**Background**

A national environment agency is equipping its district laboratories by open tender. Their gas chromatographs are still injected by hand, which ties up an analyst and makes doses vary. It needs an autosampler tower: a syringe lift with its own vial tray and touch screen, standing on the chromatograph over the inlet.

**Goals**

- Serve 19 sample vials of 2 mL (11.6 x 32 mm) and at least three wash or waste vials of 4 mL (14.7 x 45 mm), 0.15 kg in all.
- Work a 10 microlitre syringe with a 50 mm needle, in steps of 0.1 microlitre, against 8 N at its plunger.
- Bring the needle from above the tray into the inlet within 0.5 s, at least 35 mm past the septum nut's top. The lift must push with 25 N, all resistance included.
- Stop all driven motion when the syringe's guard is opened.
- Come off the chromatograph without tools for septum changes.
- Keep a spilled vial out of the drives.

**Constraints**

- 600 towers a year, at a middle price; cost matters, but less than repeatable doses.
- At most 170 mm wide with the guard shut, 260 mm deep without the supply lead, 550 mm above the bracket, and 5 kg.
- 24 V DC, 45 W; nine-pin RS-232 socket with ready and start signals.
- The chromatograph's flat bracket is given. From the inlet's axis (right, back, in mm) it has an M6 thread at (-27, 51.5). Holes 8 mm deep take 5.4 mm pins at (7.3, -62), (21, -40), (-71, -5), (-72.5, 88) and (17, 88), and a 7.2 mm pin at (-34.5, -44).
- The septum nut is 19 mm across flats, has a 2 mm needle hole, stands 5 mm above the bracket and reaches 250 °C.
- Laboratory air with solvent vapour and drips; the chromatograph's lid is warm.

**Design reasoning**

Places are in mm from the tray's axis: x to the right, y to the back.

## What one injection asks

**1. Loads.** The lift pushes with 25 N. At full depth the needle's guide springs take 9 N of it and the balance spring 2.5 N, which leaves 13.5 N for septum and friction. The plunger needs 8 N. The tray only has to start and stop.

## Getting from vial to inlet

**2. The needle stays on one vertical line, and the tray turns under it.** A gap in the tray's edge lets the syringe down to the inlet. The alternative is a fixed rack under a travelling syringe. Its 23 vials in a 5 x 5 block at 16 mm pitch, with the inlet beside them, need about 80 mm of sideways travel. With a carriage 83 mm wide that makes 163 mm before any guide or cover, against a limit of 170. It also needs two axes in place of the tray's one. A tower that swings between tray and inlet would put a pivot in the needle's load path.

**3. The pocket circle has a radius of 61.2 mm.** At 13.3° the sample vials stand 14.2 mm apart, which leaves 1.6 mm of plastic between the pockets, just below their chamfers. At 55 mm radius only 0.2 mm would be left. Four wash pockets and the gap fill the circle. The dish under the tray is 150 mm across and sets the tower's width.

**4. Tray drive.** A short 42 mm stepper of 0.16 N m drives the spindle 4:1 by belt, rated at 0.4 N m. Reaching 180°/s in 0.1 s takes about 0.05 N m (0.4 kg at 60 mm radius, 0.15 kg of it vials). Pressing 25 N on a vial puts 25 x 61.2 / 14 = 109 N on each of two 608 bearings, which bear over 1 kN. A slotted disc confirms every pocket.

**5. Spills.** Tray and dish are glass-filled polypropylene. The dish has a collar round the spindle and a curb at the syringe's opening, and holds about 10 mL. A rim 2 mm high runs round the tray's outer edge and its gap. Over a plain edge a spill could run onto the hot nut; a full 4 mL vial, spread over the tray's 49 cm² of free top, stands 0.8 mm deep. Between injections the controller turns the gap away from the syringe's opening, and vials are loaded only then.

## Driving the needle quickly and straight

**6. A belt lifts the carriage.** A screw of 8 mm lead would have to turn at about 41 rev/s to meet the 0.5 s. A 20-tooth pulley moves 40 mm a turn and needs 15 rev/s for 600 mm/s. At 10 m/s² the 154 mm stroke takes 154/600 + 0.06 = 0.32 s. The 0.45 N m stepper holds 0.45 / 0.00637 = 71 N and is rated at 40 N in motion, against 25 N.

**7. The carriage runs on an 8 mm rod with two ball bushings.** The rod stands in the same base plate as the inlet's opening, so one milling set-up fixes their distance. Needle and belt lie 38 mm apart, so the bushings, 59 mm apart, carry 25 x 38 / 59 = 16 N each. The rod's bending moves the needle's tip by an estimated 0.1 to 0.2 mm. The nut's 2 mm hole leaves it (2 - 0.63) / 2 = 0.68 mm each way, from which the tolerances of frame and bracket have still to be taken. An acetal fork on a second rod, 59.5 mm away, stops the carriage from turning.

**8. A balance spring does the work of a brake.** It pulls with 2.8 N at the top and 7.8 N at the bottom, against 5.3 N of weight. The motor's detent and friction have to hold the 2.5 N difference while the needle is free, which is to be tested.

**9. A sprung foot guides the needle.** A bare 0.63 mm needle whose tip can slip sideways buckles at about 1.5 N. Held in a 0.8 mm hole, with 47 mm free as it meets a vial's cap, it bears about 14 N. The foot lands on vial or nut, and its two rods slide up through the syringe's cradle while the needle goes on. As the needle leaves, it holds the vial down with 3.6 N.

**10. The plunger's motor rides on the carriage,** so the lift doesn't disturb the dose. A 16-tooth pulley gives 32 mm a turn. A step of 0.1 microlitre is 0.6 mm, or 60 sixteenth-steps. The drive is rated at 14 N against 8 N; the rest lifts and accelerates the slider on its 7 mm ball rail.

## Standing over a hot inlet

**11. An aluminium chimney surrounds the nut.** It is 32 mm inside, and the foot passes its wall by 1.7 mm. It hangs from the base plate, which takes its heat. The base housing's floor ends 1 mm outside it.

**12. The frame is aluminium:** a 5 mm base plate and a 6 mm spine. In steel the two would add about 1.6 kg and take the tower over 5 kg.

**13. One post locates the tower.** It stays screwed in the bracket's M6 thread and enters a reamed bore behind the spine with 0.06 mm of play; pegs in the bracket's holes set the direction. A thumb screw bears in the post's groove. A few turns free it, and the tower lifts off.

## Covers, screen and wiring

**14. Guard.** A smoked polycarbonate door covers the syringe. A magnet holds it shut, and a reed switch in the drivers' enable line watches it. The five-inch screen sits in a separate head, so it is built and tested on the bench.

**15. Wiring.** A 24 V, 3 A adapter gives 72 W. One 14-way flat cable loops to the carriage. Each plunger motor lead takes two ways, so a contact carries 0.71 / 2 = 0.35 A rms of its 0.5 A.

## Making 600 a year

- **Moulded:** covers and head (ABS), door (PC), base housing (PC-ABS, for the warm lid), tray and dish. Side holes are drilled or milled afterwards, which keeps slides out of the moulds.
- **Milled or sawn aluminium:** base plate, spine, carriage plate, blocks, slider and hinge brackets. The volume is too small for casting dies.
- **Milled acetal:** syringe cradle and fork, which slide on steel.
- **Turned:** spindle, hub, idler, posts, pegs and needle guide.
- **Laser-cut sheet:** the carriage's side plate, slit disc, flag, belt jaws and shield. Stamping tools wouldn't pay.
- **Bought:** motors, belts, pulleys, rods, bushings, rail, bearings, sensors, screen and syringe.

## Assembly and service

1. Fit chimney, spindle unit, tray motor, belt, disc and sensor to the base plate.
2. Fit the pedestal, then dowel on the spine with lift motor, idler and rod holders.
3. Build the carriage on the bench. Set it before the spine, pass the main rod through, clamp the belt, then pass the side rod through and hook in the spring.
4. Fit the main board and harness. Plug up the base housing beside the frame and fix it with its four posts.
5. Fit dish, hub, tray and cap.
6. Fit the front cover with its head, hang the door on its sliding brackets, then close the back.
7. Lower the tower on its post, lock it, home the drives and teach the positions.

The syringe changes from the front: one thumb screw frees its plunger, and the barrel snaps out.

## Check against the brief

| Target | Verdict |
|---|---|
| 19 sample vials, at least 3 wash | Met: 19 and 4 |
| 0.1 microlitre steps | Met in resolution; accuracy to be tested by weighing |
| Plunger 8 N | Met: 14 N rated |
| Needle down in 0.5 s | 0.32 s worked out; to be tested |
| 35 mm past the nut | Met: 43 mm |
| Lift 25 N | Met by the drive: 40 N rated; the needle itself bears only about 14 N as it meets a cap, so the force to pierce cap and septum has to be measured and the lift's push limited there |
| Open guard stops drives | Met for driven motion: the door's switch disables all three drivers; their run-on is to be timed; see below |
| Off without tools | Met: one thumb screw |
| Spills kept out | Met up to about 10 mL in the dish; missed for a spill straight into the syringe's opening, which lands on the base plate or the hot nut |
| 170 x 260 x 550 mm | Met: 150 x 232 x 484 mm, with plug and lock screw |
| 5 kg | Estimated at 3.7 to 4.2 kg; to be weighed |
| 24 V, 45 W | 24 V met; 45 W to be tested |
| Nine-pin RS-232, ready and start | Socket drawn, ready input and start relay planned; the pin layout is still to be drawn up |
| Nut at 250 °C, warm lid | To be tested, above all at the acetal cradle, 14.5 mm over the nut at full depth |
| Solvent vapour and drips | Drips missed by the ABS, PC-ABS and PC mouldings; vapour to be tested on the plastics that replace them; see below |
| Middle price | Not costed; parts, moulds and labour have to be priced before release |

Weak spots:

- With power off or the guard open, and the needle in the inlet, the springs push the carriage up. A relay shorts the motor's windings to slow it to a creep, whose speed has yet to be measured.
- About 25 mm stays open between door and vial caps. A finger there can meet the foot and the needle, and there is no stop button. A hood over the tray, with its own reed switch in the enable line, has to shut fingers out; loading vials will then pause a run. Until then the guarding of fingers is missed. The hood's shape, its hinge, its latch and its switch's place have to be worked out.
- Solvent that runs through the syringe's opening onto the nut can catch fire: hexane does so from about 225 °C. The tray turns its gap away between injections, but a vial spilled while the gap stands over the opening still reaches the nut. The hood therefore needs a latch that opens only once the gap has turned away. The tray's rim is to be tested by pouring out a vial on the tray over a cold nut.
- Acetone and dichloromethane attack the ABS covers and the polycarbonate door. Tray, dish and cradle stand solvent better. Every ABS, PC-ABS and PC moulding has to change to a plastic that passes a drip test with both; polypropylene is the first to try, but is cloudier and hard to glue.
- If the plunger motor rests with all its current in one coil, its flat-cable contacts carry their full 0.5 A. The driver has to lower its current at rest.

The model that follows has neither the hood nor the new plastics yet. Both hold up its release, and so does the test of the tray's rim.

design.py (build123d, millimetres) builds the pieces and their assembly, and ends with product, the parts list, where each made piece names the folder of its shop programs. Its other words: bodies: what moves as one, the first standing still; joins: how the copies of a body hold; joints: a tree, each at 0 in the pose drawn; holds_by: the pair that keeps a setting, or hand, or load; stops: copies that meet at the end of a range; couples: gears, screws, belts and cables; followers: pushed along until they touch; springs: their two ends; cables: drawn only; order: each copy with the way it comes from, and how far; show: about six seconds of the product at work; in_place: wound, tied or threaded where it sits; yearly: how many are made in a year; spec: the ratings, loads, sizes and flows of such a product; aside: pushed off its place meanwhile; drives: what moves each axis; tools: tool points with their payload. Part 1 of 4:

FILE: design.py
"""Liquid autosampler tower for a gas chromatograph: vial tray, syringe lift, plunger drive and touch screen."""

import math
from functools import cache

from build123d import *

# The frame's origin is on the tray's axis; the carriage's is on the needle line, at the top of the syringe's flange.

# ---- Mouldings
wall, inner_r = 2.5, 0.7
least_draft = 0.5
pilot_22, pilot_29 = 1.8, 2.4  # pilot holes for tapping screws

# ---- Tower covers
tower_left, tower_right = -40.5, 62.5
tower_front = -4
tower_split, tower_back = 93, 145.5
tower_bottom, tower_top = 100.2, 476.5
left_draft, right_draft, rear_draft = 3, 1, 1.5
panel_right, panel_bottom = 2.7, 148
panel_border, panel_border_depth = 3, 0.7
left_jamb_x, left_jamb_y = -36, 68
right_jamb_x, right_jamb_y = 54, 55
cover_screw_y, cover_screw_z, cover_tie_y = 87, (105, 256, 440), 32
rear_posts = [(x, z) for x in (-31.5, 53.5) for z in (133, 455)]
rear_post_length = 50
vent_rows, vent_count, vent_pitch, vent_size = (165, 385), 9, 7, (56, 2.5)
cable_port, head_port, cable_port_d = (-18, 437), (-15, 456), 16  # in the spine, and from the head into the tower
lead_run_x, roof_clip_y, lead_notch = -15, (48, 70), (20, 10)  # the cover's leads pass over the spine
door_clip_z, door_clip_y, door_cross_clip = (365, 411), (15, 48), (15, 59)  # the door switch's lead: up the shield, back along the roof and across it

# ---- Display head
head_left, head_right, head_bottom, head_top = -66, 26, 248.5, 491.5
head_front, head_back = -12, 24
head_corner, head_mitre, head_edge, head_draft = 23, 1.5, 3, 1
screen_centre, screen_size, screen_bevel = (-20, 397), (66, 112), 4.5
display_board, display_glass, display_pitch = (80, 140), (76, 121), (72, 132)
display_y, gasket_t = -4, 1.5
lamp_x, lamp_top, lamp_pitch, lamp_d = -47.5, 296.5, 15, 3.5
lamp_board_centre, lamp_board_size, lamp_board_y = (-39, 284), (26, 50), -3.5
lamp_board_holes = [(6, -18), (6, 8)]
head_screws = [(-56, 481), (16, 481), (-58, 257), (10, 272)]
head_well_y = 3
head_mounts = [(x, z) for x in (-24, 19) for z in (315, 445)]

# ---- Door
door_bottom, door_top, door_gap = 128.5, 384, 0.7
door_rear, hinge_x, hinge_y = 63, 57.3, 60
hinge_pin_d, hinge_pin_proud, lug_r, lug_t, door_end_play, door_lap, door_swing = 2.5, 4, 3, 5, 0.4, 1.5, 98
grip_x, grip_low, grip_high, grip_depth, grip_round = 34, 229, 255, 8, 3
finger_x, finger_top, finger_depth, finger_draft = (38, 57.5), 181, 6, 3
door_rib_x, door_rib_top, door_rib_size = 6.5, 245, (1.5, 3)
magnet_at, magnet_d, magnet_h = (37.5, 372), 6, 6
shield_x, shield_bottom, shield_y, shield_t = (30, 53), 293.5, 5, 1
shield_top, shield_depth, shield_screw_z, shield_screw_pitch, shield_screw_hole = 436, 8, (392, 430), 10, 3.2
reed_at, reed_hole, lead_hole_d = (magnet_at[0], 358), (magnet_at[0], 345), 6
bar_t, bar_h, bar_screw_pitch = 6, 14, 7  # flat bar of the hinge brackets and the cable post
hinge_eye_off, hinge_nose, hinge_slide = 1, 2.3, 4.5

# ---- Base
base_bottom, prow_bottom, drum_bottom, base_top, base_draft = 8, 18, 40, 56, 2
base_left, base_right, base_back = -44.5, 66.5, 146.5
prow = [(-36.6, -31.6), (35.3, -49.3), (59.5, -22)]
plinth = [(-34.9, -22, 3), (48.3, -22, 6), (64.6, 7, 10), (64.6, 144.6, 6), (-42.6, 144.6, 6), (-42.6, 62)]
drum_x, drum_r = 4.5, 58.8
socket_z, signal_along, power_along, switch_along = 30.5, 29, 56.5, 16.5
signal_cutout, signal_rear, signal_pitch, jack_hole = (20.5, 11.4), (19.3, 10.7, 4.1), 25, 3.2  # DE-9 socket, IEC 60807-3
power_hole = 8.2  # DC socket with an M8 x 1 thread
switch_cutout = (13.6, 8.8)  # KCD11 rocker
pegs = [(45.3, -14), (59, 8), (-33, 43), (-34.5, 136), (55, 136)]
locating_peg = (3.5, 4)
peg_d, locating_peg_d, peg_taper, peg_neck, peg_stud = 5.4, 7.2, 0.4, 2.2, 5
mount_posts = [(-27, 16), (16, 24), (-30, 112), (52, 112)]
mount_d, mount_spigot_d, mount_neck, mount_stud, mount_proud, mount_slot = 8, 5.5, 2.9, 6, 0.2, 1.5  # M4 stud
bracket_post_at, bracket_post_d, bracket_post_play, bracket_post_top, bracket_post_tip = (11, 99.5), 12, 0.06, 74, (7, 4)
bracket_shank, bracket_stud, bracket_stud_neck, bracket_stud_relief, tommy_hole = (14, 31), 7, 4.4, 2, (4, 15)  # M6, into the chromatograph's bracket
lock_z, lock_groove, lock_length, lock_hole = 63, (9, 6), 40, 11.5  # the thumb screw that locks the tower on the post
base_vent_at, base_vent_count, base_vent_size = (0, -29.5), 6, (11, 2.5)
pedestal_bottom, pedestal_top, pedestal_skirt, pedestal_r = 43, 100, 1.7, 75.6
pedestal_posts, pedestal_post_length = [(-30, 126), (52, 126)], 55
dish_r, dish_top, dish_wall, platform_r, collar_top = 75, 68, 2, 46.5, 73
dish_posts, dish_post_length = [(37, -13), (22, 32), (-29, 27)], 25

# ---- Tray
needle_x, needle_y = 38, 48
pocket_circle_r = math.hypot(needle_x, needle_y)
gap_angle = math.degrees(math.atan2(needle_y, needle_x))
gap_sides, gap_root = (-14, 19.5), 49.5  # the opening that the syringe passes
gap_cores = (-14.9, 19.8)
tray_bottom, lip_bottom, tray_top, lip_r, skirt_r, tray_wall = 60, 88, 96.5, 72.7, 70.6, 2
recess_r, recess_floor, recess_rim = 47.5, 94, (1.6, 0.6)
tray_edge = (1.2, 2)  # the rim that keeps a spill on the tray: thickness and height
sample_count, sample_start, sample_pitch, sample_d, sample_floor = 19, 27.2, 13.3, 12.1, 70.5  # 2 mL vial, 11.6 x 32
wash_count, wash_start, wash_pitch, wash_d, wash_floor = 4, 287.3, 16.5, 15.3, 63.5  # 4 mL vial, 14.7 x 45
sample_angles = [sample_start + k * sample_pitch for k in range(sample_count)]
wash_angles = [wash_start + k * wash_pitch for k in range(wash_count)]
cap_r, cap_foot_r, cap_shoulder, cap_top, cap_disc_r = 35.5, 38, 106, 109.5, 19
cap_screw_r, cap_screw_angle, cap_sink = 26.5, 34, (6.2, 1)
hub_bottom, hub_top, hub_flange_d, hub_flange_t, hub_boss_d, hub_bore, tray_key_r = 74, 91.5, 62, 6, 20, 6, 27
hub_set_z, flat_length, flat_depth = 80, 6, 0.5

# ---- Tray drive
deck_bottom, deck_top = 36, 41
deck = [(-32, -18, 4), (50, -18, 6), (61, 4, 6), (61, 140, 6), (-39, 140, 6), (-39, 66)]
housing_bottom, housing_top, housing_d, housing_flange_d, housing_flange_t = 16, 39, 28, 42, 3
housing_screw_r = 17.5
bearing_size, bearing_spacer_h, bearing_lip_d = (8, 22, 7), 7, 19  # 608
idler_bearing_size = (4, 13, 5)  # 624
spindle_bottom, spindle_top, spindle_d, spindle_groove_d = 14.5, 92, 8, 6
tray_belt_z, tray_motor_at, tray_motor_length, tray_motor_slide, tray_motor_washer_t = 49.5, (-7, 51), 23, 1.5, 1
belt_pitch, belt_w, belt_t = 2, 6, 0.8
tooth_groove_d, tooth_groove_depth = 1.5, 0.6  # in the clamps, for 2GT teeth of 0.75
pulley_half = 4.5
disc_r, disc_t, slit_r, disc_screw_r = 34, 0.5, 31, 16
tray_sensor_x, tray_bracket_y, tray_bracket_legs, tray_bracket_holes = 40.5, (-4, 9.5), (16, 20.5), [(10.5, -0.5), (10.5, 6)]
bracket_t = 2.5
inlet_guide_d, inlet_bore, inlet_flange_d, inlet_flange_t, inlet_screw_r = 34, 32, 46, 2, 20
inlet_mouth_z, inlet_floor_gap, inlet_vent_d, inlet_vent_z = 8.5, 1, 8, 20
septum_nut_flats, septum_nut_top = 19, 13  # the chromatograph's nut stands 5 over the bracket
harness_hole, harness_d = (53, 98), 12
inlet_board_centre, inlet_board_size, inlet_board_z = (40, 9), (34, 40), 28
inlet_board_holes = [(12, -14), (-12, 14)]

# ---- Spine and lift
spine_left, spine_right, spine_top, spine_y, spine_t = -37.5, 59.5, 470, 84, 6
foot_size, foot_x = (70, 25, 30), 11
foot_y = spine_y + spine_t + foot_size[1] / 2
foot_wall_screws = [(foot_x + x, z) for x in (-24, 24) for z in (49, 63)]
foot_floor_screws = [(foot_x + x, foot_y + y) for x in (-15, 15) for y in (-6.5, 6.5)]
dowel_d, dowel_depth, foot_wall_thread, foot_floor_thread = 4, 7, 11.5, 12.5
foot_dowels, foot_dowel_slot = [(foot_x + x, foot_y + 6.5) for x in (-29, 29)], 5
rod_d, rod_y, main_rod_x, main_rod_length = 8, 74, 47, 385
side_rod_x, side_rod_length = -12.5, 220
holder_w, holder_h, holder_front, holder_pitch, holder_screw_z, holder_set_z = 18, 14, 8, 12, 3, 3.5
injection_stroke, lift_down, lift_up, buffer_h = 154, 155, 11, 4
idler_at, idler_flange_d, idler_tread_d, lift_belt_y = (20.5, 168), 23, 18.6, 75
slide_w, slide_t, slide_z, slide_screws, slide_travel = 16, 4, (105, 186), (117, 143), (2, 6)  # down, and up
lift_motor_z, lift_motor_length = 430, 40
lift_sensor_at = (-23.5, 409)
spring_x, spring_post_z, spring_groove, spring_post_head, balance_spring_size = 2.5, 464, 6.5, 3.5, (10, 0.7)
cable_post_x, cable_post_z, cable_post_size = -31.5, 214, (bar_t, 56, bar_h)
cable_w = 15  # 14-way flat cable (FFC) of 1 mm pitch
cable_y, cable_clamp_pitch, cable_slot, cable_slot_size = 47, cable_w + 5, (-30.5, 231), (cable_w + 3, 5)  # the flat cable stands on edge in the slot
main_board_centre, main_board_size, main_board_pitch, board_post_length = (11, 306), (84, 130), (76, 90), 8
harness_clips, clip_reach, clip_r = [(-31.5, 123), (-14.5, 140), (9, 122.5)], 7, 3.5
spare_threads, spare_sink = [(-30, 141), (-22, 132)], (-28, 114)
board_t = 1.6

# ---- Carriage, in its own frame
flange_z = 250
plate_y, plate_t = 11, 6
plate_left, plate_right, plate_z, plate_shoulder = -9, 13.8, (-50, 140), 14  # under its shoulder the plate passes the gap in the tray
spring_arm = (-39.5, 8)
side_x, side_t, side_y, side_z, side_screws = -25, 3, (-18.5, 17), (30, 178), (46, 83, 135)
bush_d, bush_length, bush_block_w, bush_z, bush_screw_x, bush_screw_pitch, bush_flange_t = 15, 24, 18, (37, 96), -5, 12, 4  # 4 clear of the hinge brackets at both buffers
yoke_z, yoke_h, yoke_end, yoke_root = 112, 16, -61, -9.5
yoke_screw_x, yoke_screw_pitch, yoke_dowel_x, yoke_dowel_pitch = -19, 9, -17.5, 9.6
clamp_z, clamp_h, clamp_screw_x, clamp_screw_pitch, jaw_screw_y, jaw_t = 100, 18, -18, 10, 20.5, 2
clamp_flank = clamp_screw_x + 3  # the teeth of the belt's free run pass it by 1.3 at the top of the lift
rail_z, rail_length, rail_pitch, rail_block_z, rail_block_length = 32, 90, 15, 45.5, 22.5  # MGN7C
rail_w, rail_h, rail_block_h, rail_sink = 7, 4.8, 8, 0.5  # the rail lies in a groove
plunger_stroke = 60
plunger_belt_x, plunger_belt_y, plunger_idler_z, plunger_motor_z, plunger_motor_length = -15.5, -7, 42, 160, 28
slider_half, slider_z, slider_nose, jaw_z, jaw_pitch = 9, (5, 62), (5.6, 17), 57, 11
between_rods, slider_waist = 7.5, (34, 38)  # half the width that the foot rods' heads pass
thumb_z, button_d, button_z, button_float = 11.5, 6, (7.5, 14.5), 1.2
plunger_sensor_at, blade_w = (6.75, 124), 2.5
barrel_d, barrel_bottom, needle_tip, flange_d, flange_t = 6.5, -71, -126, 9, 2.5  # 10 microlitre syringe, 50 mm needle
cradle_half, cradle_z, cradle_lug_z, cradle_shoulder, cradle_screws = 14, (-68.5, 3.5), (-32, -16), -7, (-38, -12)
cradle_front, cradle_neck = -1.2, (4.8, 5.2)
cradle_dowels, cradle_dowel_depth = [(0, -22.5), (0, -46)], 4.5
flange_window, flange_window_r, flange_lead_in = (11.6, 4.6), 1.3, 0.5
fork_t, fork_w, fork_notch, fork_leg_z, fork_knee_y, fork_tip, fork_press = 0.4, 10.4, (6.8, 5.5), -16, -1, (2.5, 30), 0.3  # the flange's spring
clip_t, clip_w, clip_play, clip_press, clip_root, clip_heel = 0.4, 6, 0.4, 0.3, 4.5, -6.9  # the barrel's snap
clip_lean, clip_flank, clip_tab = 35, (4, 1.5), 4
foot_rod_x, foot_rod_y, foot_rod_d, foot_z = 10.5, 2.3, 4, (-120, -116)
foot_rod_stud, foot_rod_neck, foot_rod_thread = 4, 1.8, 6
foot_wing_r, foot_wing_front, foot_nose = 3.5, -0.7, (4, -6)
foot_spring_size = (6.5, 0.5)
foot_stroke = cradle_z[0] - foot_z[1]
guide_d, guide_head_d, guide_head_h, guide_hole, guide_funnel, guide_mouth = 8.5, 9.6, 8, 0.8, (5.6, -3.5), (7, 3)
foot_sensor_at, foot_lead_z, lead_groove, lead_groove_x = (10.8, 0), 2.2, (2.5, 2), (-11, 8)
home_clip_at, foot_clip_at = (-15, 134), (9.5, 36)
carriage_board_centre, carriage_board_size, carriage_board_holes, carriage_spacer = (-1, 95), (30, 66), [(-5, -15), (-5, 28)], 4
saddle_y, saddle_z, saddle_size = cable_y - needle_y, 57.5, (cable_clamp_pitch + 6, 6, 6)  # its rear screw ends in front of the carriage plate

# ---- Sockets on the boards: place on the board
main_sockets = {"power": (-34, -58), "signal": (-19, -58), "tray motor": (-1, -58), "tray sensor": (11, -58), "carriage": (28, -58),
                "lift motor": (-32, 58), "lift encoder": (-16, 58), "lift sensor": (-4, 58), "door": (6, 58), "screen": (18, 58), "lamps": (32, 58)}
inlet_sockets = {"adapter": (4, -15), "switch": (-6, -15), "host": (6, -5), "power": (9, 15), "signal": (6, 3)}
carriage_sockets = {"loop": (carriage_board_centre[0] - saddle_y, -27), "foot": (7, -15), "home": (5, -3), "encoder": (3, 8), "motor": (3, 18)}
lamp_socket = (3, 19)

# ---- Standard sizes
thread_relief, short_thread, long_thread = 1.1, 6, 7
press = 0.02  # interference of dowel pins in reamed holes
slip = 0.02  # their play in the piece that they locate
bond = 0.03  # play of seats that take retaining compound
pitches = {2: 0.4, 2.5: 0.45, 3: 0.5, 4: 0.7, 5: 0.8, 6: 1}
clearance = {2: 2.4, 2.5: 2.9, 3: 3.4, 4: 4.5}
heads = {"ISO4762": {2: (3.8, 2), 2.5: (4.5, 2.5), 3: (5.5, 3), 4: (7, 4)}, "ISO7045": {2: (4, 1.6), 2.5: (5, 2.1), 3: (5.6, 2.4), 4: (8, 3.1)},
         "ISO7380": {3: (5.7, 1.65)}, "ISO10642": {3: (6.72, 1.86), 4: (8.96, 2.48)}, "TAPPING": {2.2: (4.2, 1.83), 2.9: (5.5, 2.41)}}
keys = {2: 1.5, 2.5: 2, 3: 2.5, 4: 3}
nema17_pitch, nema14_pitch, motor_pilot_d, motor_thread_depth = 31, 26, 22, 4.5
rail_block_thread = 2.5
sensor_holes = [(-4, 9.7), (4, 9.7)]
spring_bend = 4  # inner radius of a bend in spring strip, in thicknesses
UP, DOWN, FORE, AFT, LEFT, RIGHT = (0, 0, 1), (0, 0, -1), (0, -1, 0), (0, 1, 0), (-1, 0, 0), (1, 0, 0)
ON_BASE = (Align.CENTER, Align.CENTER, Align.MIN)
UNDER = (Align.CENTER, Align.CENTER, Align.MAX)


# ======== Sketching aids
def slope(degrees):
    return math.tan(math.radians(degrees))


def polar(r, degrees):
    return r * math.cos(math.radians(degrees)), r * math.sin(math.radians(degrees))


def ring_of(r, count, start=0):
    return [polar(r, start + 360 * k / count) for k in range(count)]


def grid(centre, width, height):
    return [(centre[0] + u * width / 2, centre[1] + v * height / 2) for u in (-1, 1) for v in (-1, 1)]


def shifted(points, by):
    return [(u + by[0], v + by[1]) for u, v in points]


def level(z):
    """A level plane: sketched in x and y, facing up."""
    return Plane.XY.offset(z)


def front(y):
    """An upright plane: sketched in x and z, facing the user."""
    return Plane.XZ.offset(-y)


def side(x):
    """An upright plane: sketched in y and z, facing right."""
    return Plane.YZ.offset(x)


def at(point, way, across=None):
    """A place at point whose z axis runs along way."""
    return Location(Plane(origin=point, z_dir=way, x_dir=across or (AFT if abs(way[0]) > 0.9 else RIGHT if abs(way[0]) < 1e-6 else Vector(UP).cross(Vector(way)))))


def seats(plane, points, flip=False):
    """Places on a plane that face as it does, or the other way."""
    return [Location(Plane(origin=plane.from_local_coords(p), x_dir=plane.x_dir, z_dir=-plane.z_dir if flip else plane.z_dir)) for p in points]


def outline(plane, *corners, inset=0):
    """A sketch through corners (u, v) or (u, v, radius), moved inward by inset."""
    with BuildSketch(plane) as sketch:
        with BuildLine():
            Polyline(*[c[:2] for c in corners], close=True)
        make_face()
        for c in corners:
            if len(c) == 3:
                fillet(sketch.vertices().sort_by_distance((c[0], c[1], 0))[0], c[2])
        if inset:
            offset(amount=-inset, kind=Kind.INTERSECTION)
    return sketch.sketch


def window(plane, u0, u1, v0, v1, r=None):
    return outline(plane, *[(u, v, r) if r else (u, v) for u, v in ((u0, v0), (u1, v0), (u1, v1), (u0, v1))])


def panel(plane, centre, size, r=None):
    return window(plane, centre[0] - size[0] / 2, centre[0] + size[0] / 2, centre[1] - size[1] / 2, centre[1] + size[1] / 2, r)


def discs(plane, d, points=((0, 0),)):
    with BuildSketch(plane) as sketch:
        with Locations(*points):
            Circle(d / 2)
    return sketch.sketch


def slots(plane, length, width, points, angle=0):
    with BuildSketch(plane) as sketch:
        with Locations(*points):
            SlotOverall(length, width, rotation=angle)
    return sketch.sketch


def hexagon(plane, flats):
    with BuildSketch(plane) as sketch:
        RegularPolygon(flats / 2, 6, major_radius=False)
    return sketch.sketch


def strip_section(plane, corners, thickness):
    """The section of a bent spring strip, from the corners of its middle line."""
    with BuildSketch(plane) as sketch:
        with BuildLine():
            FilletPolyline(*corners, radius=(spring_bend + 0.5) * thickness)
        trace(line_width=thickness)
    return sketch.sketch


def half_section(*corners):
    """The sketch (radius, z) of a round piece."""
    return outline(Plane.XZ, *corners)


class Recess(BasePartObject):
    """A round hollow under each place, from its section (radius, depth)."""

    def __init__(self, *section):
        points = [(0, 0), *section] + [(0, section[-1][1])] * bool(section[-1][0])
        face = Face(Wire.make_polygon([(r, 0, -depth) for r, depth in points]))
        super().__init__(Solid.revolve(face, 360, Axis.Z), mode=Mode.SUBTRACT)


def plain(d, depth):
    return (d / 2, 0), (d / 2, depth)


def drilled(d, depth):
    return (d / 2, 0), (d / 2, depth), (0, depth + 0.3 * d)


def tapped(size, depth):
    """A blind thread, over a core hole that is two pitches deeper."""
    core, deep = size - pitches[size], depth + 2 * pitches[size]
    return (size / 2, 0), (size / 2, depth), (core / 2, depth), (core / 2, deep), (0, deep + 0.3 * core)


def countersunk(size, depth):
    head, hole = heads["ISO10642"][size][0] / 2, clearance[size] / 2
    return (head, 0), (hole, head - hole), (hole, depth)


def counterbored(size, d, sunk, depth):
    return (d / 2, 0), (d / 2, sunk), (clearance[size] / 2, sunk), (clearance[size] / 2, depth)


def tread_r(teeth):
    """Outside radius of a 2GT pulley."""
    return teeth * belt_pitch / math.tau - 0.254


def tooth_rows(middle, count):
    return [middle + belt_pitch * (k - (count - 1) / 2) for k in range(count)]


class ToothGroove(BasePartObject):
    """A round-bottomed groove along x under each place, for one tooth of a belt."""

    def __init__(self, length, depth):
        r = tooth_groove_d / 2
        with BuildPart() as groove:
            with BuildSketch(level(r - depth)):
                SlotCenterToCenter(length, tooth_groove_d)
                split(bisect_by=Plane.XZ)
            revolve(axis=Axis((0, 0, r - depth), RIGHT))
            extrude(slots(level(0), length + tooth_groove_d, tooth_groove_d, [(0, 0)]), r - depth)
        super().__init__(groove.part, mode=Mode.SUBTRACT)


# ======== Places that follow from the sizes
CARRIAGE = Pos(needle_x, needle_y, flange_z)
spine_back = spine_y + spine_t
plate_back = plate_y + plate_t
lift_belt_x = idler_at[0] - idler_tread_d / 2
lift_motor_at = (lift_belt_x + tread_r(20), lift_motor_z)
plunger_axis_y = plunger_belt_y + tread_r(16)
slider_front = plunger_belt_y - belt_t
rail_base = plate_y + rail_sink
slider_back = rail_base - rail_block_h
bush_bore = bush_d + bond
bush_at = (main_rod_x - needle_x, rod_y - needle_y)
fork_x = side_rod_x - needle_x
clamp_face = lift_belt_x - belt_t - needle_x
buffer_low = flange_z + yoke_z - lift_down - buffer_h
buffer_high = flange_z + yoke_z + yoke_h + lift_up
holders = [(main_rod_x, deck_bottom + main_rod_length - holder_h / 2, 1), (side_rod_x, buffer_high + buffer_h + holder_h / 2, -1), (side_rod_x, buffer_low - holder_h / 2, -1)]
holder_screws = [(x + u * holder_pitch / 2, z - way * holder_screw_z) for x, z, way in holders for u in (-1, 1)]
door_flare = (hinge_y - tower_front) * slope(least_draft)
door_skin = tower_right - (tower_split - hinge_y) * slope(right_draft) - hinge_x
open_door_face = Plane(origin=(hinge_x, hinge_y, 0), z_dir=(*polar(1, door_swing - right_draft), 0)).offset(door_skin)
bar_screws = [(0, v * bar_screw_pitch / 2) for v in (-1, 1)]
hinge_brackets = [(hinge_x - hinge_eye_off, z) for z in (door_bottom - door_flare - 0.1 - bar_h / 2, door_top + door_flare + door_end_play + bar_h / 2)]
hinge_screws = [p for bracket in hinge_brackets for p in shifted(bar_screws, bracket)]
hinge_pin_length = bar_h + hinge_pin_proud
hinge_ways = (-1, 1)  # the way in which each bracket slides off the door
lamps = [(lamp_x, lamp_top - k * lamp_pitch) for k in range(3)]
display_screws = grid(screen_centre, *display_pitch)
main_board_posts = grid(main_board_centre, *main_board_pitch)
cable_post_screws = shifted(bar_screws, (cable_post_x, cable_post_z))
cap_screws = ring_of(cap_screw_r, 4, cap_screw_angle)
housing_screws = ring_of(housing_screw_r, 3, 90)
disc_screws = ring_of(disc_screw_r, 3, 60)
inlet_screws = shifted(ring_of(inlet_screw_r, 2, 90), (needle_x, needle_y))
bracket_face = base_bottom - mount_proud
shield_middle = sum(shield_x) / 2
shield_screws = [(shield_middle + u * shield_screw_pitch / 2, z) for z in shield_screw_z for u in (-1, 1)]
disc_z = tray_belt_z + pulley_half
tray_key = polar(tray_key_r, gap_angle + 30)
inlet_board_posts = [(inlet_board_centre[0] - u, inlet_board_centre[1] + v) for u, v in inlet_board_holes]
rail_screws = [(0, rail_z + rail_pitch * (k + 0.5)) for k in range(rail_length // rail_pitch)]
rail_block_screws = grid((0, rail_block_z), 12, 8)
rail_stop = (6, rail_block_z + rail_block_length / 2 + plunger_stroke + 1.5)
bush_screws = [(bush_screw_x, z + (bush_length + v * bush_screw_pitch) / 2) for z in bush_z for v in (-1, 1)]
yoke_middle = yoke_z + yoke_h / 2
yoke_screws = [(yoke_screw_x, yoke_middle + v * yoke_screw_pitch / 2) for v in (-1, 1)]
yoke_dowels = [(yoke_dowel_x + u * yoke_dowel_pitch / 2, yoke_middle) for u in (-1, 1)]
clamp_screws = [(clamp_screw_x, clamp_z + v * clamp_screw_pitch / 2) for v in (-1, 1)]
lift_jaw_screws = [(jaw_screw_y, clamp_z + v * clamp_screw_pitch / 2) for v in (-1, 1)]
plunger_jaw_screws = [(plunger_belt_x + u * jaw_pitch / 2, jaw_z) for u in (-1, 1)]
flag_screws = [(bush_at[1], z) for _, z in yoke_screws]
side_plate_screws = [(plate_y + plate_t / 2, z) for z in side_screws]
saddle_holes = [(u * cable_clamp_pitch / 2, 0) for u in (-1, 1)]
side_plate_threads = shifted(saddle_holes, (saddle_y, saddle_z)) + [(carriage_board_centre[0] - u, carriage_board_centre[1] + v) for u, v in carriage_board_holes]
foot_rods = [(u * foot_rod_x, foot_rod_y) for u in (-1, 1)]
spring_anchor = (spring_x - needle_x, plate_shoulder + spring_arm[1] / 2)
yoke_bar_back = lift_belt_y - needle_y - 4
spring_y = spine_y - spring_groove
spring_anchor_groove = spring_y - needle_y - plate_back
balance_spring_z = (flange_z + spring_anchor[1] + 2, spring_post_z - 2)
foot_spring_length = cradle_lug_z[0] - foot_z[1]


def base_face(first, along):
    """The plane of a socket on the prow's face that starts at corner number first."""
    a, b = Vector(*prow[first]), Vector(*prow[first + 1])
    run = (b - a).normalized()
    out = run.cross(Vector(UP))
    origin = a + run * along - out * (base_top - socket_z) * slope(base_draft) + Vector(0, 0, socket_z)
    return Plane(origin=origin, x_dir=run, z_dir=out - Vector(0, 0, slope(base_draft)))


signal_face, power_face, switch_face = base_face(0, signal_along), base_face(0, power_along), base_face(1, switch_along)
jack_screws = [(u * signal_pitch / 2, 0) for u in (-1, 1)]


# ======== Covers
@cache
def tower_front_body(inset=0):
    """The drafted block that the front cover and the door are cut from; with an inset, the room inside them."""
    deep = tower_split - tower_front - inset
    left, right, y, top = tower_left + inset, tower_right - inset, tower_front + inset, tower_top - inset
    with BuildPart() as body:
        extrude(outline(level(tower_bottom), (left + deep * slope(left_draft), y, 10 - inset), (right - deep * slope(right_draft), y, 5.5 - inset),
                        (right, tower_split), (left, tower_split)), top - tower_bottom)
        extrude(outline(side(0), (y, tower_bottom + deep * slope(least_draft)), (tower_split, tower_bottom), (tower_split, top), (y, top - deep * slope(1))),
                80, both=True, mode=Mode.INTERSECT)
        fillet([e for e in body.faces().sort_by(Axis.Z)[-1].edges() if e.center().Y < tower_split - 1], inner_r if inset else wall)
    return body.part


def head_outline(y, grow=0, bevel=0):
    """The head's outline, grown all round; a bevel draws it in and keeps its mitres."""
    out, mitre = grow - bevel, max(head_mitre + grow, inner_r)
    left, right, bottom, top = head_left - out, head_right + out, head_bottom - out, head_top + out
    return outline(front(y), (left, bottom, mitre), (right, bottom, head_corner + out), (right, top, mitre), (left, top, mitre))


@cache
def head_pocket(grow=0):
    """The step in the front cover that the head sits in."""
    with BuildPart() as pocket:
        extrude(head_outline(head_front, 0.5 + grow), -(head_back + grow - head_front), taper=least_draft)
    return pocket.part


@cache
def tray_opening(behind=0):
    """The room under the front cover that the tray turns in."""
    with BuildPart() as room:
        extrude(outline(level(90), (-60, -20), (80, -20), (80, right_jamb_y + behind), (50, right_jamb_y + behind), (20, left_jamb_y + behind), (-60, left_jamb_y + behind)), 70)
        extrude(outline(side(0), (-20, 90), (80, 90), (80, panel_bottom - 84 * slope(least_draft)), (tower_front, panel_bottom), (-20, panel_bottom)), 90, both=True, mode=Mode.INTERSECT)
    return room.part


@cache
def cover_room():
    with BuildPart() as room:
        add(tower_front_body(wall))
        add(head_pocket(wall), mode=Mode.SUBTRACT)
    return room.part


def front_cover_moulding():
    jamb_top = door_bottom - 1.8
    with BuildPart() as cover:
        add(tower_front_body())
        add(head_pocket(), mode=Mode.SUBTRACT)
        add(cover_room(), mode=Mode.SUBTRACT)
        # jambs on both sides of the tray
        with BuildPart() as jambs:
            extrude(window(front(left_jamb_y), tower_left, left_jamb_x, 90, panel_bottom - 0.7), -wall)
            extrude(window(front(right_jamb_y), right_jamb_x, tower_right, 90, door_bottom), -wall)
            add(tower_front_body(), mode=Mode.INTERSECT)
        # pads that bear on the spine's edges and run out into the walls
        for z in cover_screw_z:
            for x, way, start in ((spine_left, -1, 75), (spine_right, 1, 42)):
                near, far = (x + way * (y - spine_y) * slope(least_draft + 0.05) for y in (start, tower_split))
                extrude(outline(level(z), (near, start), (far, tower_split), (x + way * 1.5, tower_split), (x + way * 0.5, start)), 4, both=True)
        # pad that bears on the cable post
        tie_x, rise = cable_post_x - bar_t / 2, slope(least_draft + 0.05)
        extrude(outline(level(cable_post_z), (tie_x + 8 * rise, cover_tie_y - 8), (tie_x - 5 * rise, cover_tie_y + 5), (tie_x - 1.5, cover_tie_y + 5), (tie_x - 1.5, cover_tie_y - 8)), 5, both=True)
        add(tray_opening(), mode=Mode.SUBTRACT)
        # door opening, whose rear edge is bevelled for the open door to lie flat on
        with BuildPart(mode=Mode.SUBTRACT):
            extrude(outline(front(tower_front - 1), (panel_right, jamb_top), (80, jamb_top), (80, door_top + 1.6), (head_right - 1.5, door_top + 1.6, 3),
                            (head_right - 1.5, head_bottom + 2, head_corner - 2), (panel_right, head_bottom + 2)),
                    tower_front - spine_y, taper=least_draft)
            split(bisect_by=open_door_face, keep=Keep.BOTTOM)
        # lips that the door shuts on, along the panel's edge and over the magnet
        extrude(window(front(tower_front + wall), panel_right - wall, panel_right + door_gap + door_lap, panel_bottom + panel_border, head_bottom - 5), -wall)
        extrude(window(front(tower_front + wall), *shield_x, door_top - door_lap, door_top + 1.6 + wall), -wall)
        # border of the lower left panel
        extrude(outline(front(tower_front), (-45, panel_bottom - 1), (panel_right + 1, panel_bottom - 1), (panel_right + 1, head_bottom), (panel_right - panel_border, head_bottom),
                        (panel_right - panel_border, panel_bottom + panel_border), (-45, panel_bottom + panel_border)), -panel_border_depth, mode=Mode.SUBTRACT)
        # bosses for the bay shield, and holes in the head's seat
        extrude(discs(front(tower_front + wall), 6.4, shield_screws), tower_front + wall - shield_y, taper=1)
        with Locations(*seats(front(shield_y), shield_screws, flip=True)):
            Recess(*plain(pilot_29, 6.5))
        extrude(discs(front(head_back), clearance[3], head_mounts), -wall, mode=Mode.SUBTRACT)
        extrude(discs(front(head_back), cable_port_d, [head_port]), -wall, mode=Mode.SUBTRACT)
    return cover.part


def on_cover_side(way, y, z):
    """The place of a countersunk head that ends flush with the drafted wall."""
    deep = tower_split - y - heads["ISO10642"][3][0] / 2
    return at((tower_left + deep * slope(left_draft) if way == LEFT else tower_right - deep * slope(right_draft), y, z), way)


cover_screw_places = [on_cover_side(way, cover_screw_y, z) for way in (LEFT, RIGHT) for z in cover_screw_z] + [on_cover_side(LEFT, cover_tie_y, cable_post_z)]


def make_front_cover():
    with BuildPart() as cover:
        add(front_cover_moulding())
        with Locations(*cover_screw_places):
            Recess(*countersunk(3, 4))
    return cover.part


@cache
def rear_body(inset=0):
    deep = tower_back - inset - tower_split
    left, right, y, top, lean = tower_left + inset, tower_right - inset, tower_back - inset, tower_top - inset, deep * slope(rear_draft)
    with BuildPart() as body:
        extrude(outline(level(tower_bottom), (left, tower_split), (right, tower_split), (right - lean, y, 8 - inset), (left + lean, y, 8 - inset)), top - tower_bottom)
        extrude(outline(side(0), (tower_split, tower_bottom), (y, tower_bottom + deep * slope(least_draft)), (y, top - lean), (tower_split, top)), 80, both=True, mode=Mode.INTERSECT)
        fillet([e for e in body.faces().sort_by(Axis.Z)[-1].edges() if e.center().Y > tower_split + 1], inner_r if inset else wall)
    return body.part


def make_rear_shell():
    post_y, middle = spine_back + rear_post_length, (tower_left + tower_right) / 2
    with BuildPart() as shell:
        add(rear_body())
        add(rear_body(wall), mode=Mode.SUBTRACT)
        with BuildPart() as bosses:
            extrude(discs(front(tower_back), 10.6, rear_posts), tower_back - post_y, taper=1)
            add(rear_body(1), mode=Mode.INTERSECT)
        with Locations(*seats(front(tower_back), rear_posts, flip=True)):
            Recess((3.4, 0), (3.3, 3), (clearance[3] / 2, 3), (clearance[3] / 2, tower_back - post_y))
        vents = [(middle, z + k * vent_pitch) for z in vent_rows for k in range(vent_count)]
        extrude(slots(front(tower_back), *vent_size, vents), wall, mode=Mode.SUBTRACT)
    return shell.part


@cache
def head_body(inset=0):
    face, edge = head_front + inset, head_edge - inset * (2 - math.sqrt(2))
    lean = (head_back - face - edge) * slope(head_draft)
    with BuildPart() as body:
        loft([head_outline(head_back, -inset), head_outline(face + edge, -inset, lean), head_outline(face, -inset, lean + edge)], ruled=True)
    return body.part


def make_head_front():
    inner_y = head_front + wall
    small_screws = ((display_screws, display_y), (shifted(lamp_board_holes, lamp_board_centre), lamp_board_y))
    with BuildPart() as shell:
        add(head_body())
        add(head_body(wall), mode=Mode.SUBTRACT)
        # screen window with its bevel
        extrude(panel(front(head_front), screen_centre, screen_size), -wall, mode=Mode.SUBTRACT)
        loft([panel(front(head_front), screen_centre, [s + 2 * screen_bevel for s in screen_size]), panel(front(inner_y - 1.3), screen_centre, screen_size)], ruled=True, mode=Mode.SUBTRACT)
        extrude(discs(front(head_front), lamp_d, lamps), -wall, mode=Mode.SUBTRACT)
        # bosses for the screen, the lamp board and the back
        for points, y in small_screws:
            extrude(discs(front(inner_y), 5, points), inner_y - y, taper=1)
            with Locations(*seats(front(y), points, flip=True)):
                Recess(*plain(pilot_22, 6.2))
        extrude(discs(front(inner_y), 6.2, head_screws), inner_y - head_well_y, taper=least_draft)
        with Locations(*seats(front(head_well_y), head_screws, flip=True)):
            Recess((pilot_29 / 2 + 0.04, 0), (pilot_29 / 2 - 0.08, head_well_y - inner_y))
    return shell.part


head_well = ((3.7, 0), (3.4, head_back - head_well_y - 2))


def make_head_back():
    inner_y = head_back - wall
    with BuildPart() as lid:
        extrude(head_outline(head_back, -wall, 0.2), wall, taper=head_draft)
        extrude(discs(front(inner_y), 10.4, head_screws), inner_y - head_well_y, taper=1)
        with Locations(*seats(front(head_back), head_screws, flip=True)):
            Recess(*head_well, (clearance[3] / 2, head_well[-1][1]), (clearance[3] / 2, head_back - head_well_y))
        extrude(discs(front(inner_y), 6.2, head_mounts), 7, taper=least_draft)
        with Locations(*seats(front(head_back), head_mounts, flip=True)):
            Recess(*plain(pilot_29, wall + 7))
        extrude(discs(front(head_back), cable_port_d, [head_port]), wall, mode=Mode.SUBTRACT)
    return lid.part


@cache
def door_body(inset=0):
    """The tower's front right corner with its S-shaped step; a finger pulls on the right wall of the recess in it."""
    grip_y = tower_front + grip_depth
    with BuildPart() as body:
        add(tower_front_body(inset))
        extrude(outline(front(tower_front - 1), (grip_x, 110), (80, 110), (80, 300), (tower_right + 1, 300), (tower_right + 1, grip_high + 1, 25), (grip_x, grip_low, 30), inset=-inset),
                -(grip_depth + 1 + inset), taper=12, mode=Mode.SUBTRACT)
        if not inset:
            crest = [e for e in body.edges(Select.NEW) if abs(e.center().Y - tower_front) < 0.01 and e.length > 3]
            fillet(crest, grip_round)
        left, right = finger_x
        extrude(outline(front(grip_y - 1), (left, 110), (right, 110), (right, finger_top, 1), (left, finger_top, 1), inset=-inset),
                -(finger_depth + 1 + inset), taper=finger_draft, mode=Mode.SUBTRACT)
    return body.part


@cache
def door_blank():
    """The door's outline, which flares toward the hinge."""
    flare = (door_rear - tower_front) * slope(least_draft)
    left, edge, low = panel_right + door_gap - flare, head_right + door_gap - flare, head_bottom - door_gap + flare
    with BuildPart() as blank:
        extrude(outline(front(door_rear), (left, door_bottom - flare), (80, door_bottom - flare), (80, door_top + flare), (edge, door_top + flare), (edge, low, head_corner - 0.6), (left, low)),
                door_rear - tower_front + 1, taper=least_draft)
    return blank.part


def door_moulding():
    inner_y = tower_front + wall
    with BuildPart() as door:
        add(door_body())
        add(door_body(wall), mode=Mode.SUBTRACT)
        # flanges that end in the hinge lugs
        with BuildPart() as flanges:
            for z, way in ((door_bottom, 1), (door_top, -1)):
                with BuildPart() as flange:
                    extrude(outline(level(z), (hinge_x - lug_r - 0.6, tower_front), (tower_right, tower_front), (tower_right, door_rear), (hinge_x - lug_r, door_rear, lug_r - 0.1)), 6, both=True)
                    extrude(outline(side(hinge_x), (tower_front, z - way * 2), (tower_front, z + way * lug_t), (door_rear, z + way * (lug_t - door_flare)), (door_rear, z - way * 2)),
                            8, both=True, mode=Mode.INTERSECT)
            add(door_body(), mode=Mode.INTERSECT)
        # rib along the free edge
        extrude(window(front(inner_y), door_rib_x - door_rib_size[0] / 2, door_rib_x + door_rib_size[0] / 2, door_bottom - 1, door_rib_top), -door_rib_size[1], taper=1)
        add(door_blank(), mode=Mode.INTERSECT)
        extrude(outline(level(100), (hinge_x + 5, hinge_y), (hinge_x + 5, door_rear + 1), (hinge_x + 2.8, door_rear + 1)), 300, mode=Mode.SUBTRACT)
        # magnet boss
        extrude(discs(front(inner_y), magnet_d + 3, [magnet_at]), inner_y - shield_y + 0.3, taper=1)
        with Locations(*seats(front(shield_y), [magnet_at], flip=True)):
            Recess(*plain(magnet_d + 0.1, magnet_h))
    return door.part


lug_places = [at((hinge_x, hinge_y, door_bottom - door_flare), DOWN), at((hinge_x, hinge_y, door_top + door_flare), UP)]
lug_hole, lug_mouth = hinge_pin_d + 0.1, hinge_pin_d + 0.7


def make_door():
    with BuildPart() as door:
        add(door_moulding())
        with Locations(*[place * Pos(0, 0, 0.1) for place in lug_places]):
            Recess((lug_mouth / 2 + 0.1, 0), (lug_hole / 2, 0.4), (lug_hole / 2, lug_t + 1))
    return door.part


# ======== Base mouldings
base_well = ((mount_d / 2 + 0.7, 0), (mount_d / 2 + 0.3, deck_bottom - wall - base_bottom))
post_well = ((bracket_shank[0] / 2 + 1, 0), (bracket_shank[0] / 2 + 0.7, deck_bottom - 0.5 - wall - base_bottom))


@cache
def base_body(inset=0):
    """Plinth, prow and drum as one stepped bowl; with an inset, the room inside it."""
    corners = [(*p, r) for p, r in zip(prow, (4, 4, 10))] + [(base_right, 6, 20), (base_right, base_back, 8), (base_left, base_back, 8), (base_left, 62)]
    with BuildPart() as body:
        extrude(outline(level(base_top), *corners, inset=inset), prow_bottom + inset - base_top, taper=base_draft)
        extrude(outline(level(prow_bottom + inset), *plinth, inset=inset), base_bottom - prow_bottom, taper=base_draft)
        extrude(discs(level(base_top), 2 * (drum_r - inset), [(drum_x, 0)]), drum_bottom + inset - base_top, taper=base_draft)
        # wells for the mount posts and the bracket's post
        for points, well in ((mount_posts, base_well), ([bracket_post_at], post_well)):
            with Locations(*seats(level(base_bottom), points, flip=True)):
                Recess(*[(r + 0.8 * inset, depth and depth + inset) for r, depth in well])
    return body.part


def socket_cutouts():
    """The openings in the prow's two faces."""
    return [panel(signal_face, (0, 0), signal_cutout, 3.3), discs(signal_face, jack_hole, jack_screws), discs(power_face, power_hole), panel(switch_face, (0, 0), switch_cutout, 0.8)]


def base_moulding():
    with BuildPart() as housing:
        add(base_body())
        add(base_body(wall), mode=Mode.SUBTRACT)
        extrude(discs(level(base_bottom + 1), 8, pegs + [locating_peg]), peg_stud - 1, taper=1)
        extrude(discs(level(base_bottom), 4, pegs + [locating_peg]), peg_stud, mode=Mode.SUBTRACT)
        extrude(discs(level(deck_bottom), mount_spigot_d + 0.2, mount_posts), -wall, mode=Mode.SUBTRACT)
        extrude(discs(level(deck_bottom), 2 * post_well[1][0], [bracket_post_at]), -wall - 1, mode=Mode.SUBTRACT)
        # the floor keeps clear of the metal chimney round the hot inlet
        extrude(discs(level(base_bottom), inlet_guide_d + 2 * inlet_floor_gap, [(needle_x, needle_y)]), wall, mode=Mode.SUBTRACT)
        # air inlets under the prow
        vents = [(base_vent_at[0] + k * vent_pitch, base_vent_at[1]) for k in range(base_vent_count)]
        extrude(slots(level(prow_bottom), *base_vent_size, vents, 90), wall, mode=Mode.SUBTRACT)
    return housing.part


def make_base_housing():
    with BuildPart() as housing:
        add(base_moulding())
        for sketch in socket_cutouts():
            extrude(sketch, -wall - 0.1, mode=Mode.SUBTRACT)
    return housing.part


@cache
def pedestal_body(inset=0):
    left, right, back, high = base_left - pedestal_skirt, base_right + pedestal_skirt, base_back + pedestal_skirt, pedestal_top - pedestal_bottom
    with BuildPart() as body:
        extrude(outline(level(pedestal_bottom), (left, 63, 4), (-20, 63), (20, 44), (right, 44, 4), (right, back, 9.7), (left, back, 9.7), inset=inset), high - inset, taper=1)
        fillet(body.faces().sort_by(Axis.Z)[-1].edges(), inner_r if inset else wall)
        # hollows for the tray and for the carriage's nose
        extrude(discs(level(pedestal_top), 2 * (pedestal_r + inset + high * slope(1))), -high, taper=1, mode=Mode.SUBTRACT)
        extrude(window(level(pedestal_top), needle_x - 14 - inset, needle_x + 15.7 + inset, 30, needle_y + plate_back + 1.8 + inset, 2 + inset), -high, taper=least_draft, mode=Mode.SUBTRACT)
    return body.part


@cache
def pedestal_rebate():
    """The room for the base housing's rim inside the pedestal's skirt."""
    with BuildPart() as room:
        extrude(window(level(pedestal_bottom), base_left - 0.3, base_right + 0.3, 10, base_back + 0.3, 8.3), base_top - pedestal_bottom, taper=least_draft)
    return room.part


def pedestal_moulding():
    with BuildPart() as pedestal:
        add(pedestal_body())
        add(pedestal_body(wall), mode=Mode.SUBTRACT)
        add(pedestal_rebate(), mode=Mode.SUBTRACT)
        # openings for the spine and the main rod, and pads for the posts
        extrude(window(level(pedestal_top), spine_left - 0.4, spine_right + 0.4, spine_y - 0.4, spine_back + foot_size[1] + 1, 0.5), -wall, mode=Mode.SUBTRACT)
        extrude(discs(level(pedestal_top), rod_d + 0.8, [(main_rod_x, rod_y + 0.2)]), -wall, mode=Mode.SUBTRACT)
        extrude(discs(level(pedestal_top - wall), 7, pedestal_posts), deck_top + pedestal_post_length - pedestal_top + wall)
        extrude(discs(level(pedestal_top), clearance[3], pedestal_posts), deck_top + pedestal_post_length - pedestal_top, mode=Mode.SUBTRACT)
    return pedestal.part


lock_hole_place = at((bracket_post_at[0], base_back + pedestal_skirt, lock_z), AFT)


def make_pedestal():
    with BuildPart() as pedestal:
        add(pedestal_moulding())
        # hole for the tower's thumb screw
        with Locations(lock_hole_place):
            Recess(*plain(lock_hole, wall + 1))
    return pedestal.part


def syringe_gap(z, grow=0):
    """The opening in the edge of tray and dish that the syringe passes."""
    plane = level(z).rotated((0, 0, gap_angle))
    right, left = gap_sides[0] - grow, gap_sides[1] + grow
    return outline(plane, (gap_root - grow, right, 6 + grow), (90, right), (90, left), (gap_root - grow, left, 6 + grow))


dish_floor = base_top + dish_wall

dish_upper_face = [(dish_r - dish_wall, dish_top), (dish_r - dish_wall - 0.2, dish_floor), (platform_r, dish_floor), (platform_r - 0.4, dish_top), (7.2, dish_top), (7, collar_top), (5, collar_top)]


def make_dish():
    with BuildPart() as dish:
        revolve(half_section((dish_r - 0.3, base_top, 1), (dish_r, dish_top), *dish_upper_face, (5.2, dish_top - dish_wall),
                             (platform_r - dish_wall - 0.3, dish_top - dish_wall), (platform_r - dish_wall, base_top)), Axis.Z)
        # curb round the syringe's opening
        with BuildPart() as curb:
            extrude(syringe_gap(dish_floor, dish_wall), 1.2)
            extrude(discs(level(dish_floor), 2 * dish_r - 2), 2, mode=Mode.INTERSECT)
        extrude(syringe_gap(base_top), dish_top - base_top, taper=1, mode=Mode.SUBTRACT)
        extrude(discs(level(dish_top), clearance[3], dish_posts), -dish_wall, mode=Mode.SUBTRACT)
    return dish.part


def pocket_places(angles):
    return [polar(pocket_circle_r, gap_angle + a) for a in angles]


pocket_kinds = ((sample_angles, sample_d, sample_floor), (wash_angles, wash_d, wash_floor))


def pocket_section(d, floor):
    deep = tray_top - floor
    mouth = d / 2 + deep * slope(least_draft)
    return (mouth + 0.4, 0), (mouth, 0.4), (d / 2, deep)


@cache
def tray_underside():
    """The room under the tray's top, round the pockets' tubes."""
    roof = tray_top - wall
    with BuildPart() as room:
        revolve(half_section((0, tray_bottom), (skirt_r - 2, tray_bottom), (skirt_r - 2.1, sample_floor - tray_wall), (pocket_circle_r, sample_floor - tray_wall),
                             (pocket_circle_r - 0.5, roof), (recess_r + 2, roof), (recess_r + 2, hub_top), (0, hub_top)), Axis.Z)
        for some, d, floor in pocket_kinds:
            with Locations(*seats(level(tray_top), pocket_places(some))):
                Recess((d / 2 + 1.95, 0), (d / 2 + 1.6, tray_top - floor + tray_wall))
        extrude(syringe_gap(tray_top, tray_wall + 0.3), tray_bottom - tray_top, taper=least_draft, mode=Mode.SUBTRACT)
        between = [(a + b) / 2 for some, _, _ in pocket_kinds for a, b in zip(some, some[1:])] + list(gap_cores)
        extrude(discs(level(tray_bottom), 3.2, [polar(skirt_r - 3.7, gap_angle + a) for a in between]), roof - tray_bottom, taper=least_draft)
        # the wider space between the last sample and the first wash vial
        spare = (sample_angles[-1] + wash_angles[0] - math.degrees((wash_d - sample_d) / 2 / pocket_circle_r)) / 2
        right = [(pocket_circle_r - 1.5, -1.9), (pocket_circle_r + 2, -1.9), (skirt_r - 2.4, -6.2, 1.6)]
        extrude(outline(level(tray_bottom).rotated((0, 0, gap_angle + spare)), *right, *[(c[0], -c[1], *c[2:]) for c in reversed(right)]), roof - tray_bottom, taper=least_draft)
    return room.part


def make_tray():
    rim_r, rim_top = recess_r + recess_rim[0], tray_top + recess_rim[1]
    edge_r, edge_top = lip_r - 0.2 - tray_edge[0], tray_top + tray_edge[1]
    with BuildPart() as tray:
        revolve(half_section((0, tray_bottom), (skirt_r - 0.3, tray_bottom), (skirt_r, lip_bottom), (lip_r, lip_bottom), (lip_r - 0.2, edge_top, 0.5), (edge_r, edge_top), (edge_r - 0.1, tray_top),
                             (rim_r, tray_top), (rim_r - 0.3, rim_top), (recess_r, rim_top), (recess_r - 0.3, recess_floor), (0, recess_floor)), Axis.Z)
        add(tray_underside(), mode=Mode.SUBTRACT)
        # the outer rim runs on round the gap
        with BuildPart() as curb:
            extrude(syringe_gap(tray_top, tray_edge[0]), tray_edge[1], taper=least_draft)
            extrude(discs(level(tray_top), 2 * edge_r + 1), tray_edge[1], mode=Mode.INTERSECT)
        for angles, d, floor in pocket_kinds:
            with Locations(*seats(level(tray_top), pocket_places(angles))):
                Recess(*pocket_section(d, floor))
        extrude(syringe_gap(tray_bottom), edge_top - tray_bottom, taper=least_draft, mode=Mode.SUBTRACT)
        # pilot, key and screw holes
        for d, points in ((hub_boss_d + 0.2, [(0, 0)]), (3.2, [tray_key]), (clearance[3], cap_screws)):
            extrude(discs(level(recess_floor), d, points), hub_top - recess_floor, mode=Mode.SUBTRACT)
    return tray.part


@cache
def cap_body(inset=0):
    with BuildPart() as body:
        revolve(half_section((0, recess_floor), (cap_foot_r - inset, recess_floor), (cap_foot_r - inset - 0.03, recess_floor + 1.2 - 0.4 * inset), (cap_r - inset, recess_floor + 3.5 - 0.4 * inset, 3 + inset),
                             (cap_r - inset - 0.3, cap_shoulder - 4 - inset / 2, 3 - inset), (cap_r - 4 - inset / 2, cap_shoulder - inset, 3 - inset),
                             (cap_disc_r - inset / 2, cap_shoulder - inset), (cap_disc_r - 3 - inset / 2, cap_top - inset, 2.5 - inset), (0, cap_top - inset)), Axis.Z)
    return body.part


def make_hub_cap():
    with BuildPart() as cap:
        add(cap_body())
        add(cap_body(tray_wall), mode=Mode.SUBTRACT)
        extrude(discs(level(cap_shoulder - 1), cap_sink[0] + 1.8, cap_screws), recess_floor - cap_shoulder + 1, taper=3)
        extrude(discs(level(cap_shoulder), cap_sink[0], cap_screws), -cap_sink[1], taper=3, mode=Mode.SUBTRACT)
        extrude(discs(level(cap_shoulder), clearance[3] + 0.2, cap_screws), recess_floor - cap_shoulder, taper=least_draft, mode=Mode.SUBTRACT)
    return cap.part


# ======== Tray drive
# The bearings are a push fit: the base plate shuts their outer rings in the housing, and the wave washer presses the inner ones against the spindle's collar.
upper_bearing_z = housing_top - bearing_size[2]
lower_bearing_z = upper_bearing_z - bearing_spacer_h - bearing_size[2]
spindle_clip_z = lower_bearing_z - 1.3
spindle_groove = (spindle_clip_z - 0.1, spindle_clip_z + 0.7)
spindle_flats = ((spindle_d, disc_z + 3.5), (hub_bore, hub_set_z))
tray_motor_screws = grid(tray_motor_at, nema17_pitch, nema17_pitch)
tray_bracket_screws = shifted(tray_bracket_holes, (tray_sensor_x, 0))
deck_threads = housing_screws + pedestal_posts + dish_posts + tray_bracket_screws + inlet_board_posts
TRAY_SENSOR = at((tray_sensor_x, -3, disc_z + disc_t / 2), LEFT, UP)


def tray_motor_slots():
    """The tray motor slides in these to tension its belt: that of its pilot, then those of its screws."""
    return [slots(level(deck_top), width + 2 * tray_motor_slide, width, points, 90) for width, points in ((motor_pilot_d + 0.4, [tray_motor_at]), (clearance[3], tray_motor_screws))]


def spine_dowel_slot():
    """The spine's right dowel locates it; the left one only clocks it, in a hole that is long toward the other."""
    return slots(level(deck_top), foot_dowel_slot, dowel_d + slip, foot_dowels[:1])


def make_base_plate():
    top, thick = level(deck_top), deck_top - deck_bottom
    with BuildPart() as plate:
        extrude(outline(top, *deck), -thick)
        with Locations(*seats(level(deck_bottom), [(0, 0)], flip=True)):
            Recess(*plain(housing_d, housing_top - deck_bottom), (bearing_lip_d / 2, housing_top - deck_bottom), (bearing_lip_d / 2, thick))
        for d, points in ((3, deck_threads), (2.5, inlet_screws), (4, mount_posts), (clearance[4], foot_floor_screws), (dowel_d, foot_dowels[1:]), (rod_d, [(main_rod_x, rod_y)]),
                          (inlet_guide_d, [(needle_x, needle_y)]), (bracket_shank[0] + 1, [bracket_post_at]), (harness_d, [harness_hole])):
            extrude(discs(top, d, points), -thick, mode=Mode.SUBTRACT)
        for sketch in (*tray_motor_slots(), spine_dowel_slot()):
            extrude(sketch, -thick, mode=Mode.SUBTRACT)
    return plate.part


def make_bearing_housing():
    """Its origin is on the face that bears on the base plate."""
    top, bottom, seat, r, bore = housing_top - deck_bottom, housing_bottom - deck_bottom, lower_bearing_z - deck_bottom, housing_d / 2, bearing_size[1] / 2
    with BuildPart() as housing:
        revolve(half_section((bearing_lip_d / 2, bottom), (r - 0.5, bottom), (r, bottom + 0.5), (r, -housing_flange_t), (housing_flange_d / 2, -housing_flange_t), (housing_flange_d / 2, 0),
                             (r - 0.02, 0), (r - 0.02, top - 0.5), (r - 0.52, top), (bore + 0.4, top), (bore, top - 0.4), (bore, seat), (bearing_lip_d / 2, seat)), Axis.Z)
        with Locations(*housing_screws):
            Recess(*plain(clearance[3], housing_flange_t))
    return housing.part


def make_bearing_spacer():
    with BuildPart() as ring:
        Cylinder(bearing_size[1] / 2 - 0.05, bearing_spacer_h, align=ON_BASE)
        chamfer(ring.edges().filter_by(GeomType.CIRCLE), 0.3)
        Hole(bearing_lip_d / 2)
    return ring.part


def make_spindle():
    r, collar, end = spindle_d / 2, tray_belt_z - pulley_half, hub_bore / 2 - 0.01
    with BuildPart() as spindle:
        revolve(half_section((0, spindle_bottom), (r - 0.5, spindle_bottom), (r, spindle_bottom + 0.5), (r, spindle_groove[0]), (spindle_groove_d / 2, spindle_groove[0]),
                             (spindle_groove_d / 2, spindle_groove[1]), (r, spindle_groove[1]), (r, housing_top), (5.75, housing_top), (5.75, collar), (r - 0.01, collar), (r - 0.01, hub_bottom - 0.4), (r - 0.41, hub_bottom),
                             (end, hub_bottom), (end, spindle_top - 0.5), (end - 0.5, spindle_top), (0, spindle_top)), Axis.Z)
        # flats for the set screws of pulley and hub
        for d, z in spindle_flats:
            extrude(panel(side(d / 2 - flat_depth), (0, z), (d, flat_length)), 1, mode=Mode.SUBTRACT)
    return spindle.part


def make_tray_hub():
    """Its origin is on the face that carries the tray."""
    bottom, r, pilot = hub_bottom - hub_top, hub_boss_d / 2, recess_floor + 0.5 - hub_top
    with BuildPart() as hub:
        revolve(half_section((hub_bore / 2 + 0.5, bottom), (r - 0.5, bottom), (r, bottom + 0.5), (r, -hub_flange_t), (hub_flange_d / 2, -hub_flange_t), (hub_flange_d / 2, 0), (r, 0),
                             (r, pilot - 0.8), (r - 0.8, pilot), (hub_bore / 2, pilot), (hub_bore / 2, bottom + 0.5)), Axis.Z)
        with Locations(*cap_screws):
            Recess(*plain(3, hub_flange_t))
        with Locations(tray_key):
            Recess(*plain(3 - press, hub_flange_t))
        with Locations(at((r, 0, hub_set_z - hub_top), RIGHT)):
            Recess(*plain(4, r))
    return hub.part


def slit_outlines():
    """Angle and width of each slit; the wide one marks the gap."""
    return [(0, 4)] + [(a, 1) for a in sample_angles + wash_angles]


def make_slit_disc():
    with BuildPart() as disc:
        with BuildSketch():
            Circle(disc_r)
            Circle(hub_boss_d / 2 + 0.15, mode=Mode.SUBTRACT)
            with Locations(*disc_screws):
                Circle(clearance[2.5] / 2, mode=Mode.SUBTRACT)
            for angle, width in slit_outlines():
                with Locations(polar(slit_r, angle)):
                    Rectangle(3.5, width, rotation=angle, mode=Mode.SUBTRACT)
        extrude(amount=disc_t)
    return disc.part


def bent_angle(plane, first, second):
    """The section of a bracket bent through 90 degrees, with its outer corner at the origin."""
    u, v = math.copysign(bracket_t, first), math.copysign(bracket_t, second)
    return outline(plane, (0, 0, 2 * bracket_t), (first, 0), (first, v), (u, v, bracket_t), (u, second), (0, second))


tray_sensor_screws = [(v - 3, disc_z + disc_t / 2 - deck_top + u) for u, v in sensor_holes]


def make_sensor_bracket():
    with BuildPart() as bracket:
        extrude(bent_angle(front(tray_bracket_y[1]), *tray_bracket_legs), tray_bracket_y[1] - tray_bracket_y[0])
        extrude(discs(level(0), clearance[3], tray_bracket_holes), bracket_t, mode=Mode.SUBTRACT)
        extrude(discs(side(0), 2.5, tray_sensor_screws), bracket_t, mode=Mode.SUBTRACT)
    return bracket.part


inlet_guide_holes = seats(level(0), ring_of(inlet_screw_r, 2, 90))
inlet_vents = [at((*polar(inlet_guide_d / 2, angle), inlet_vent_z - deck_bottom), (*polar(1, angle), 0)) for angle in range(45, 360, 90)]
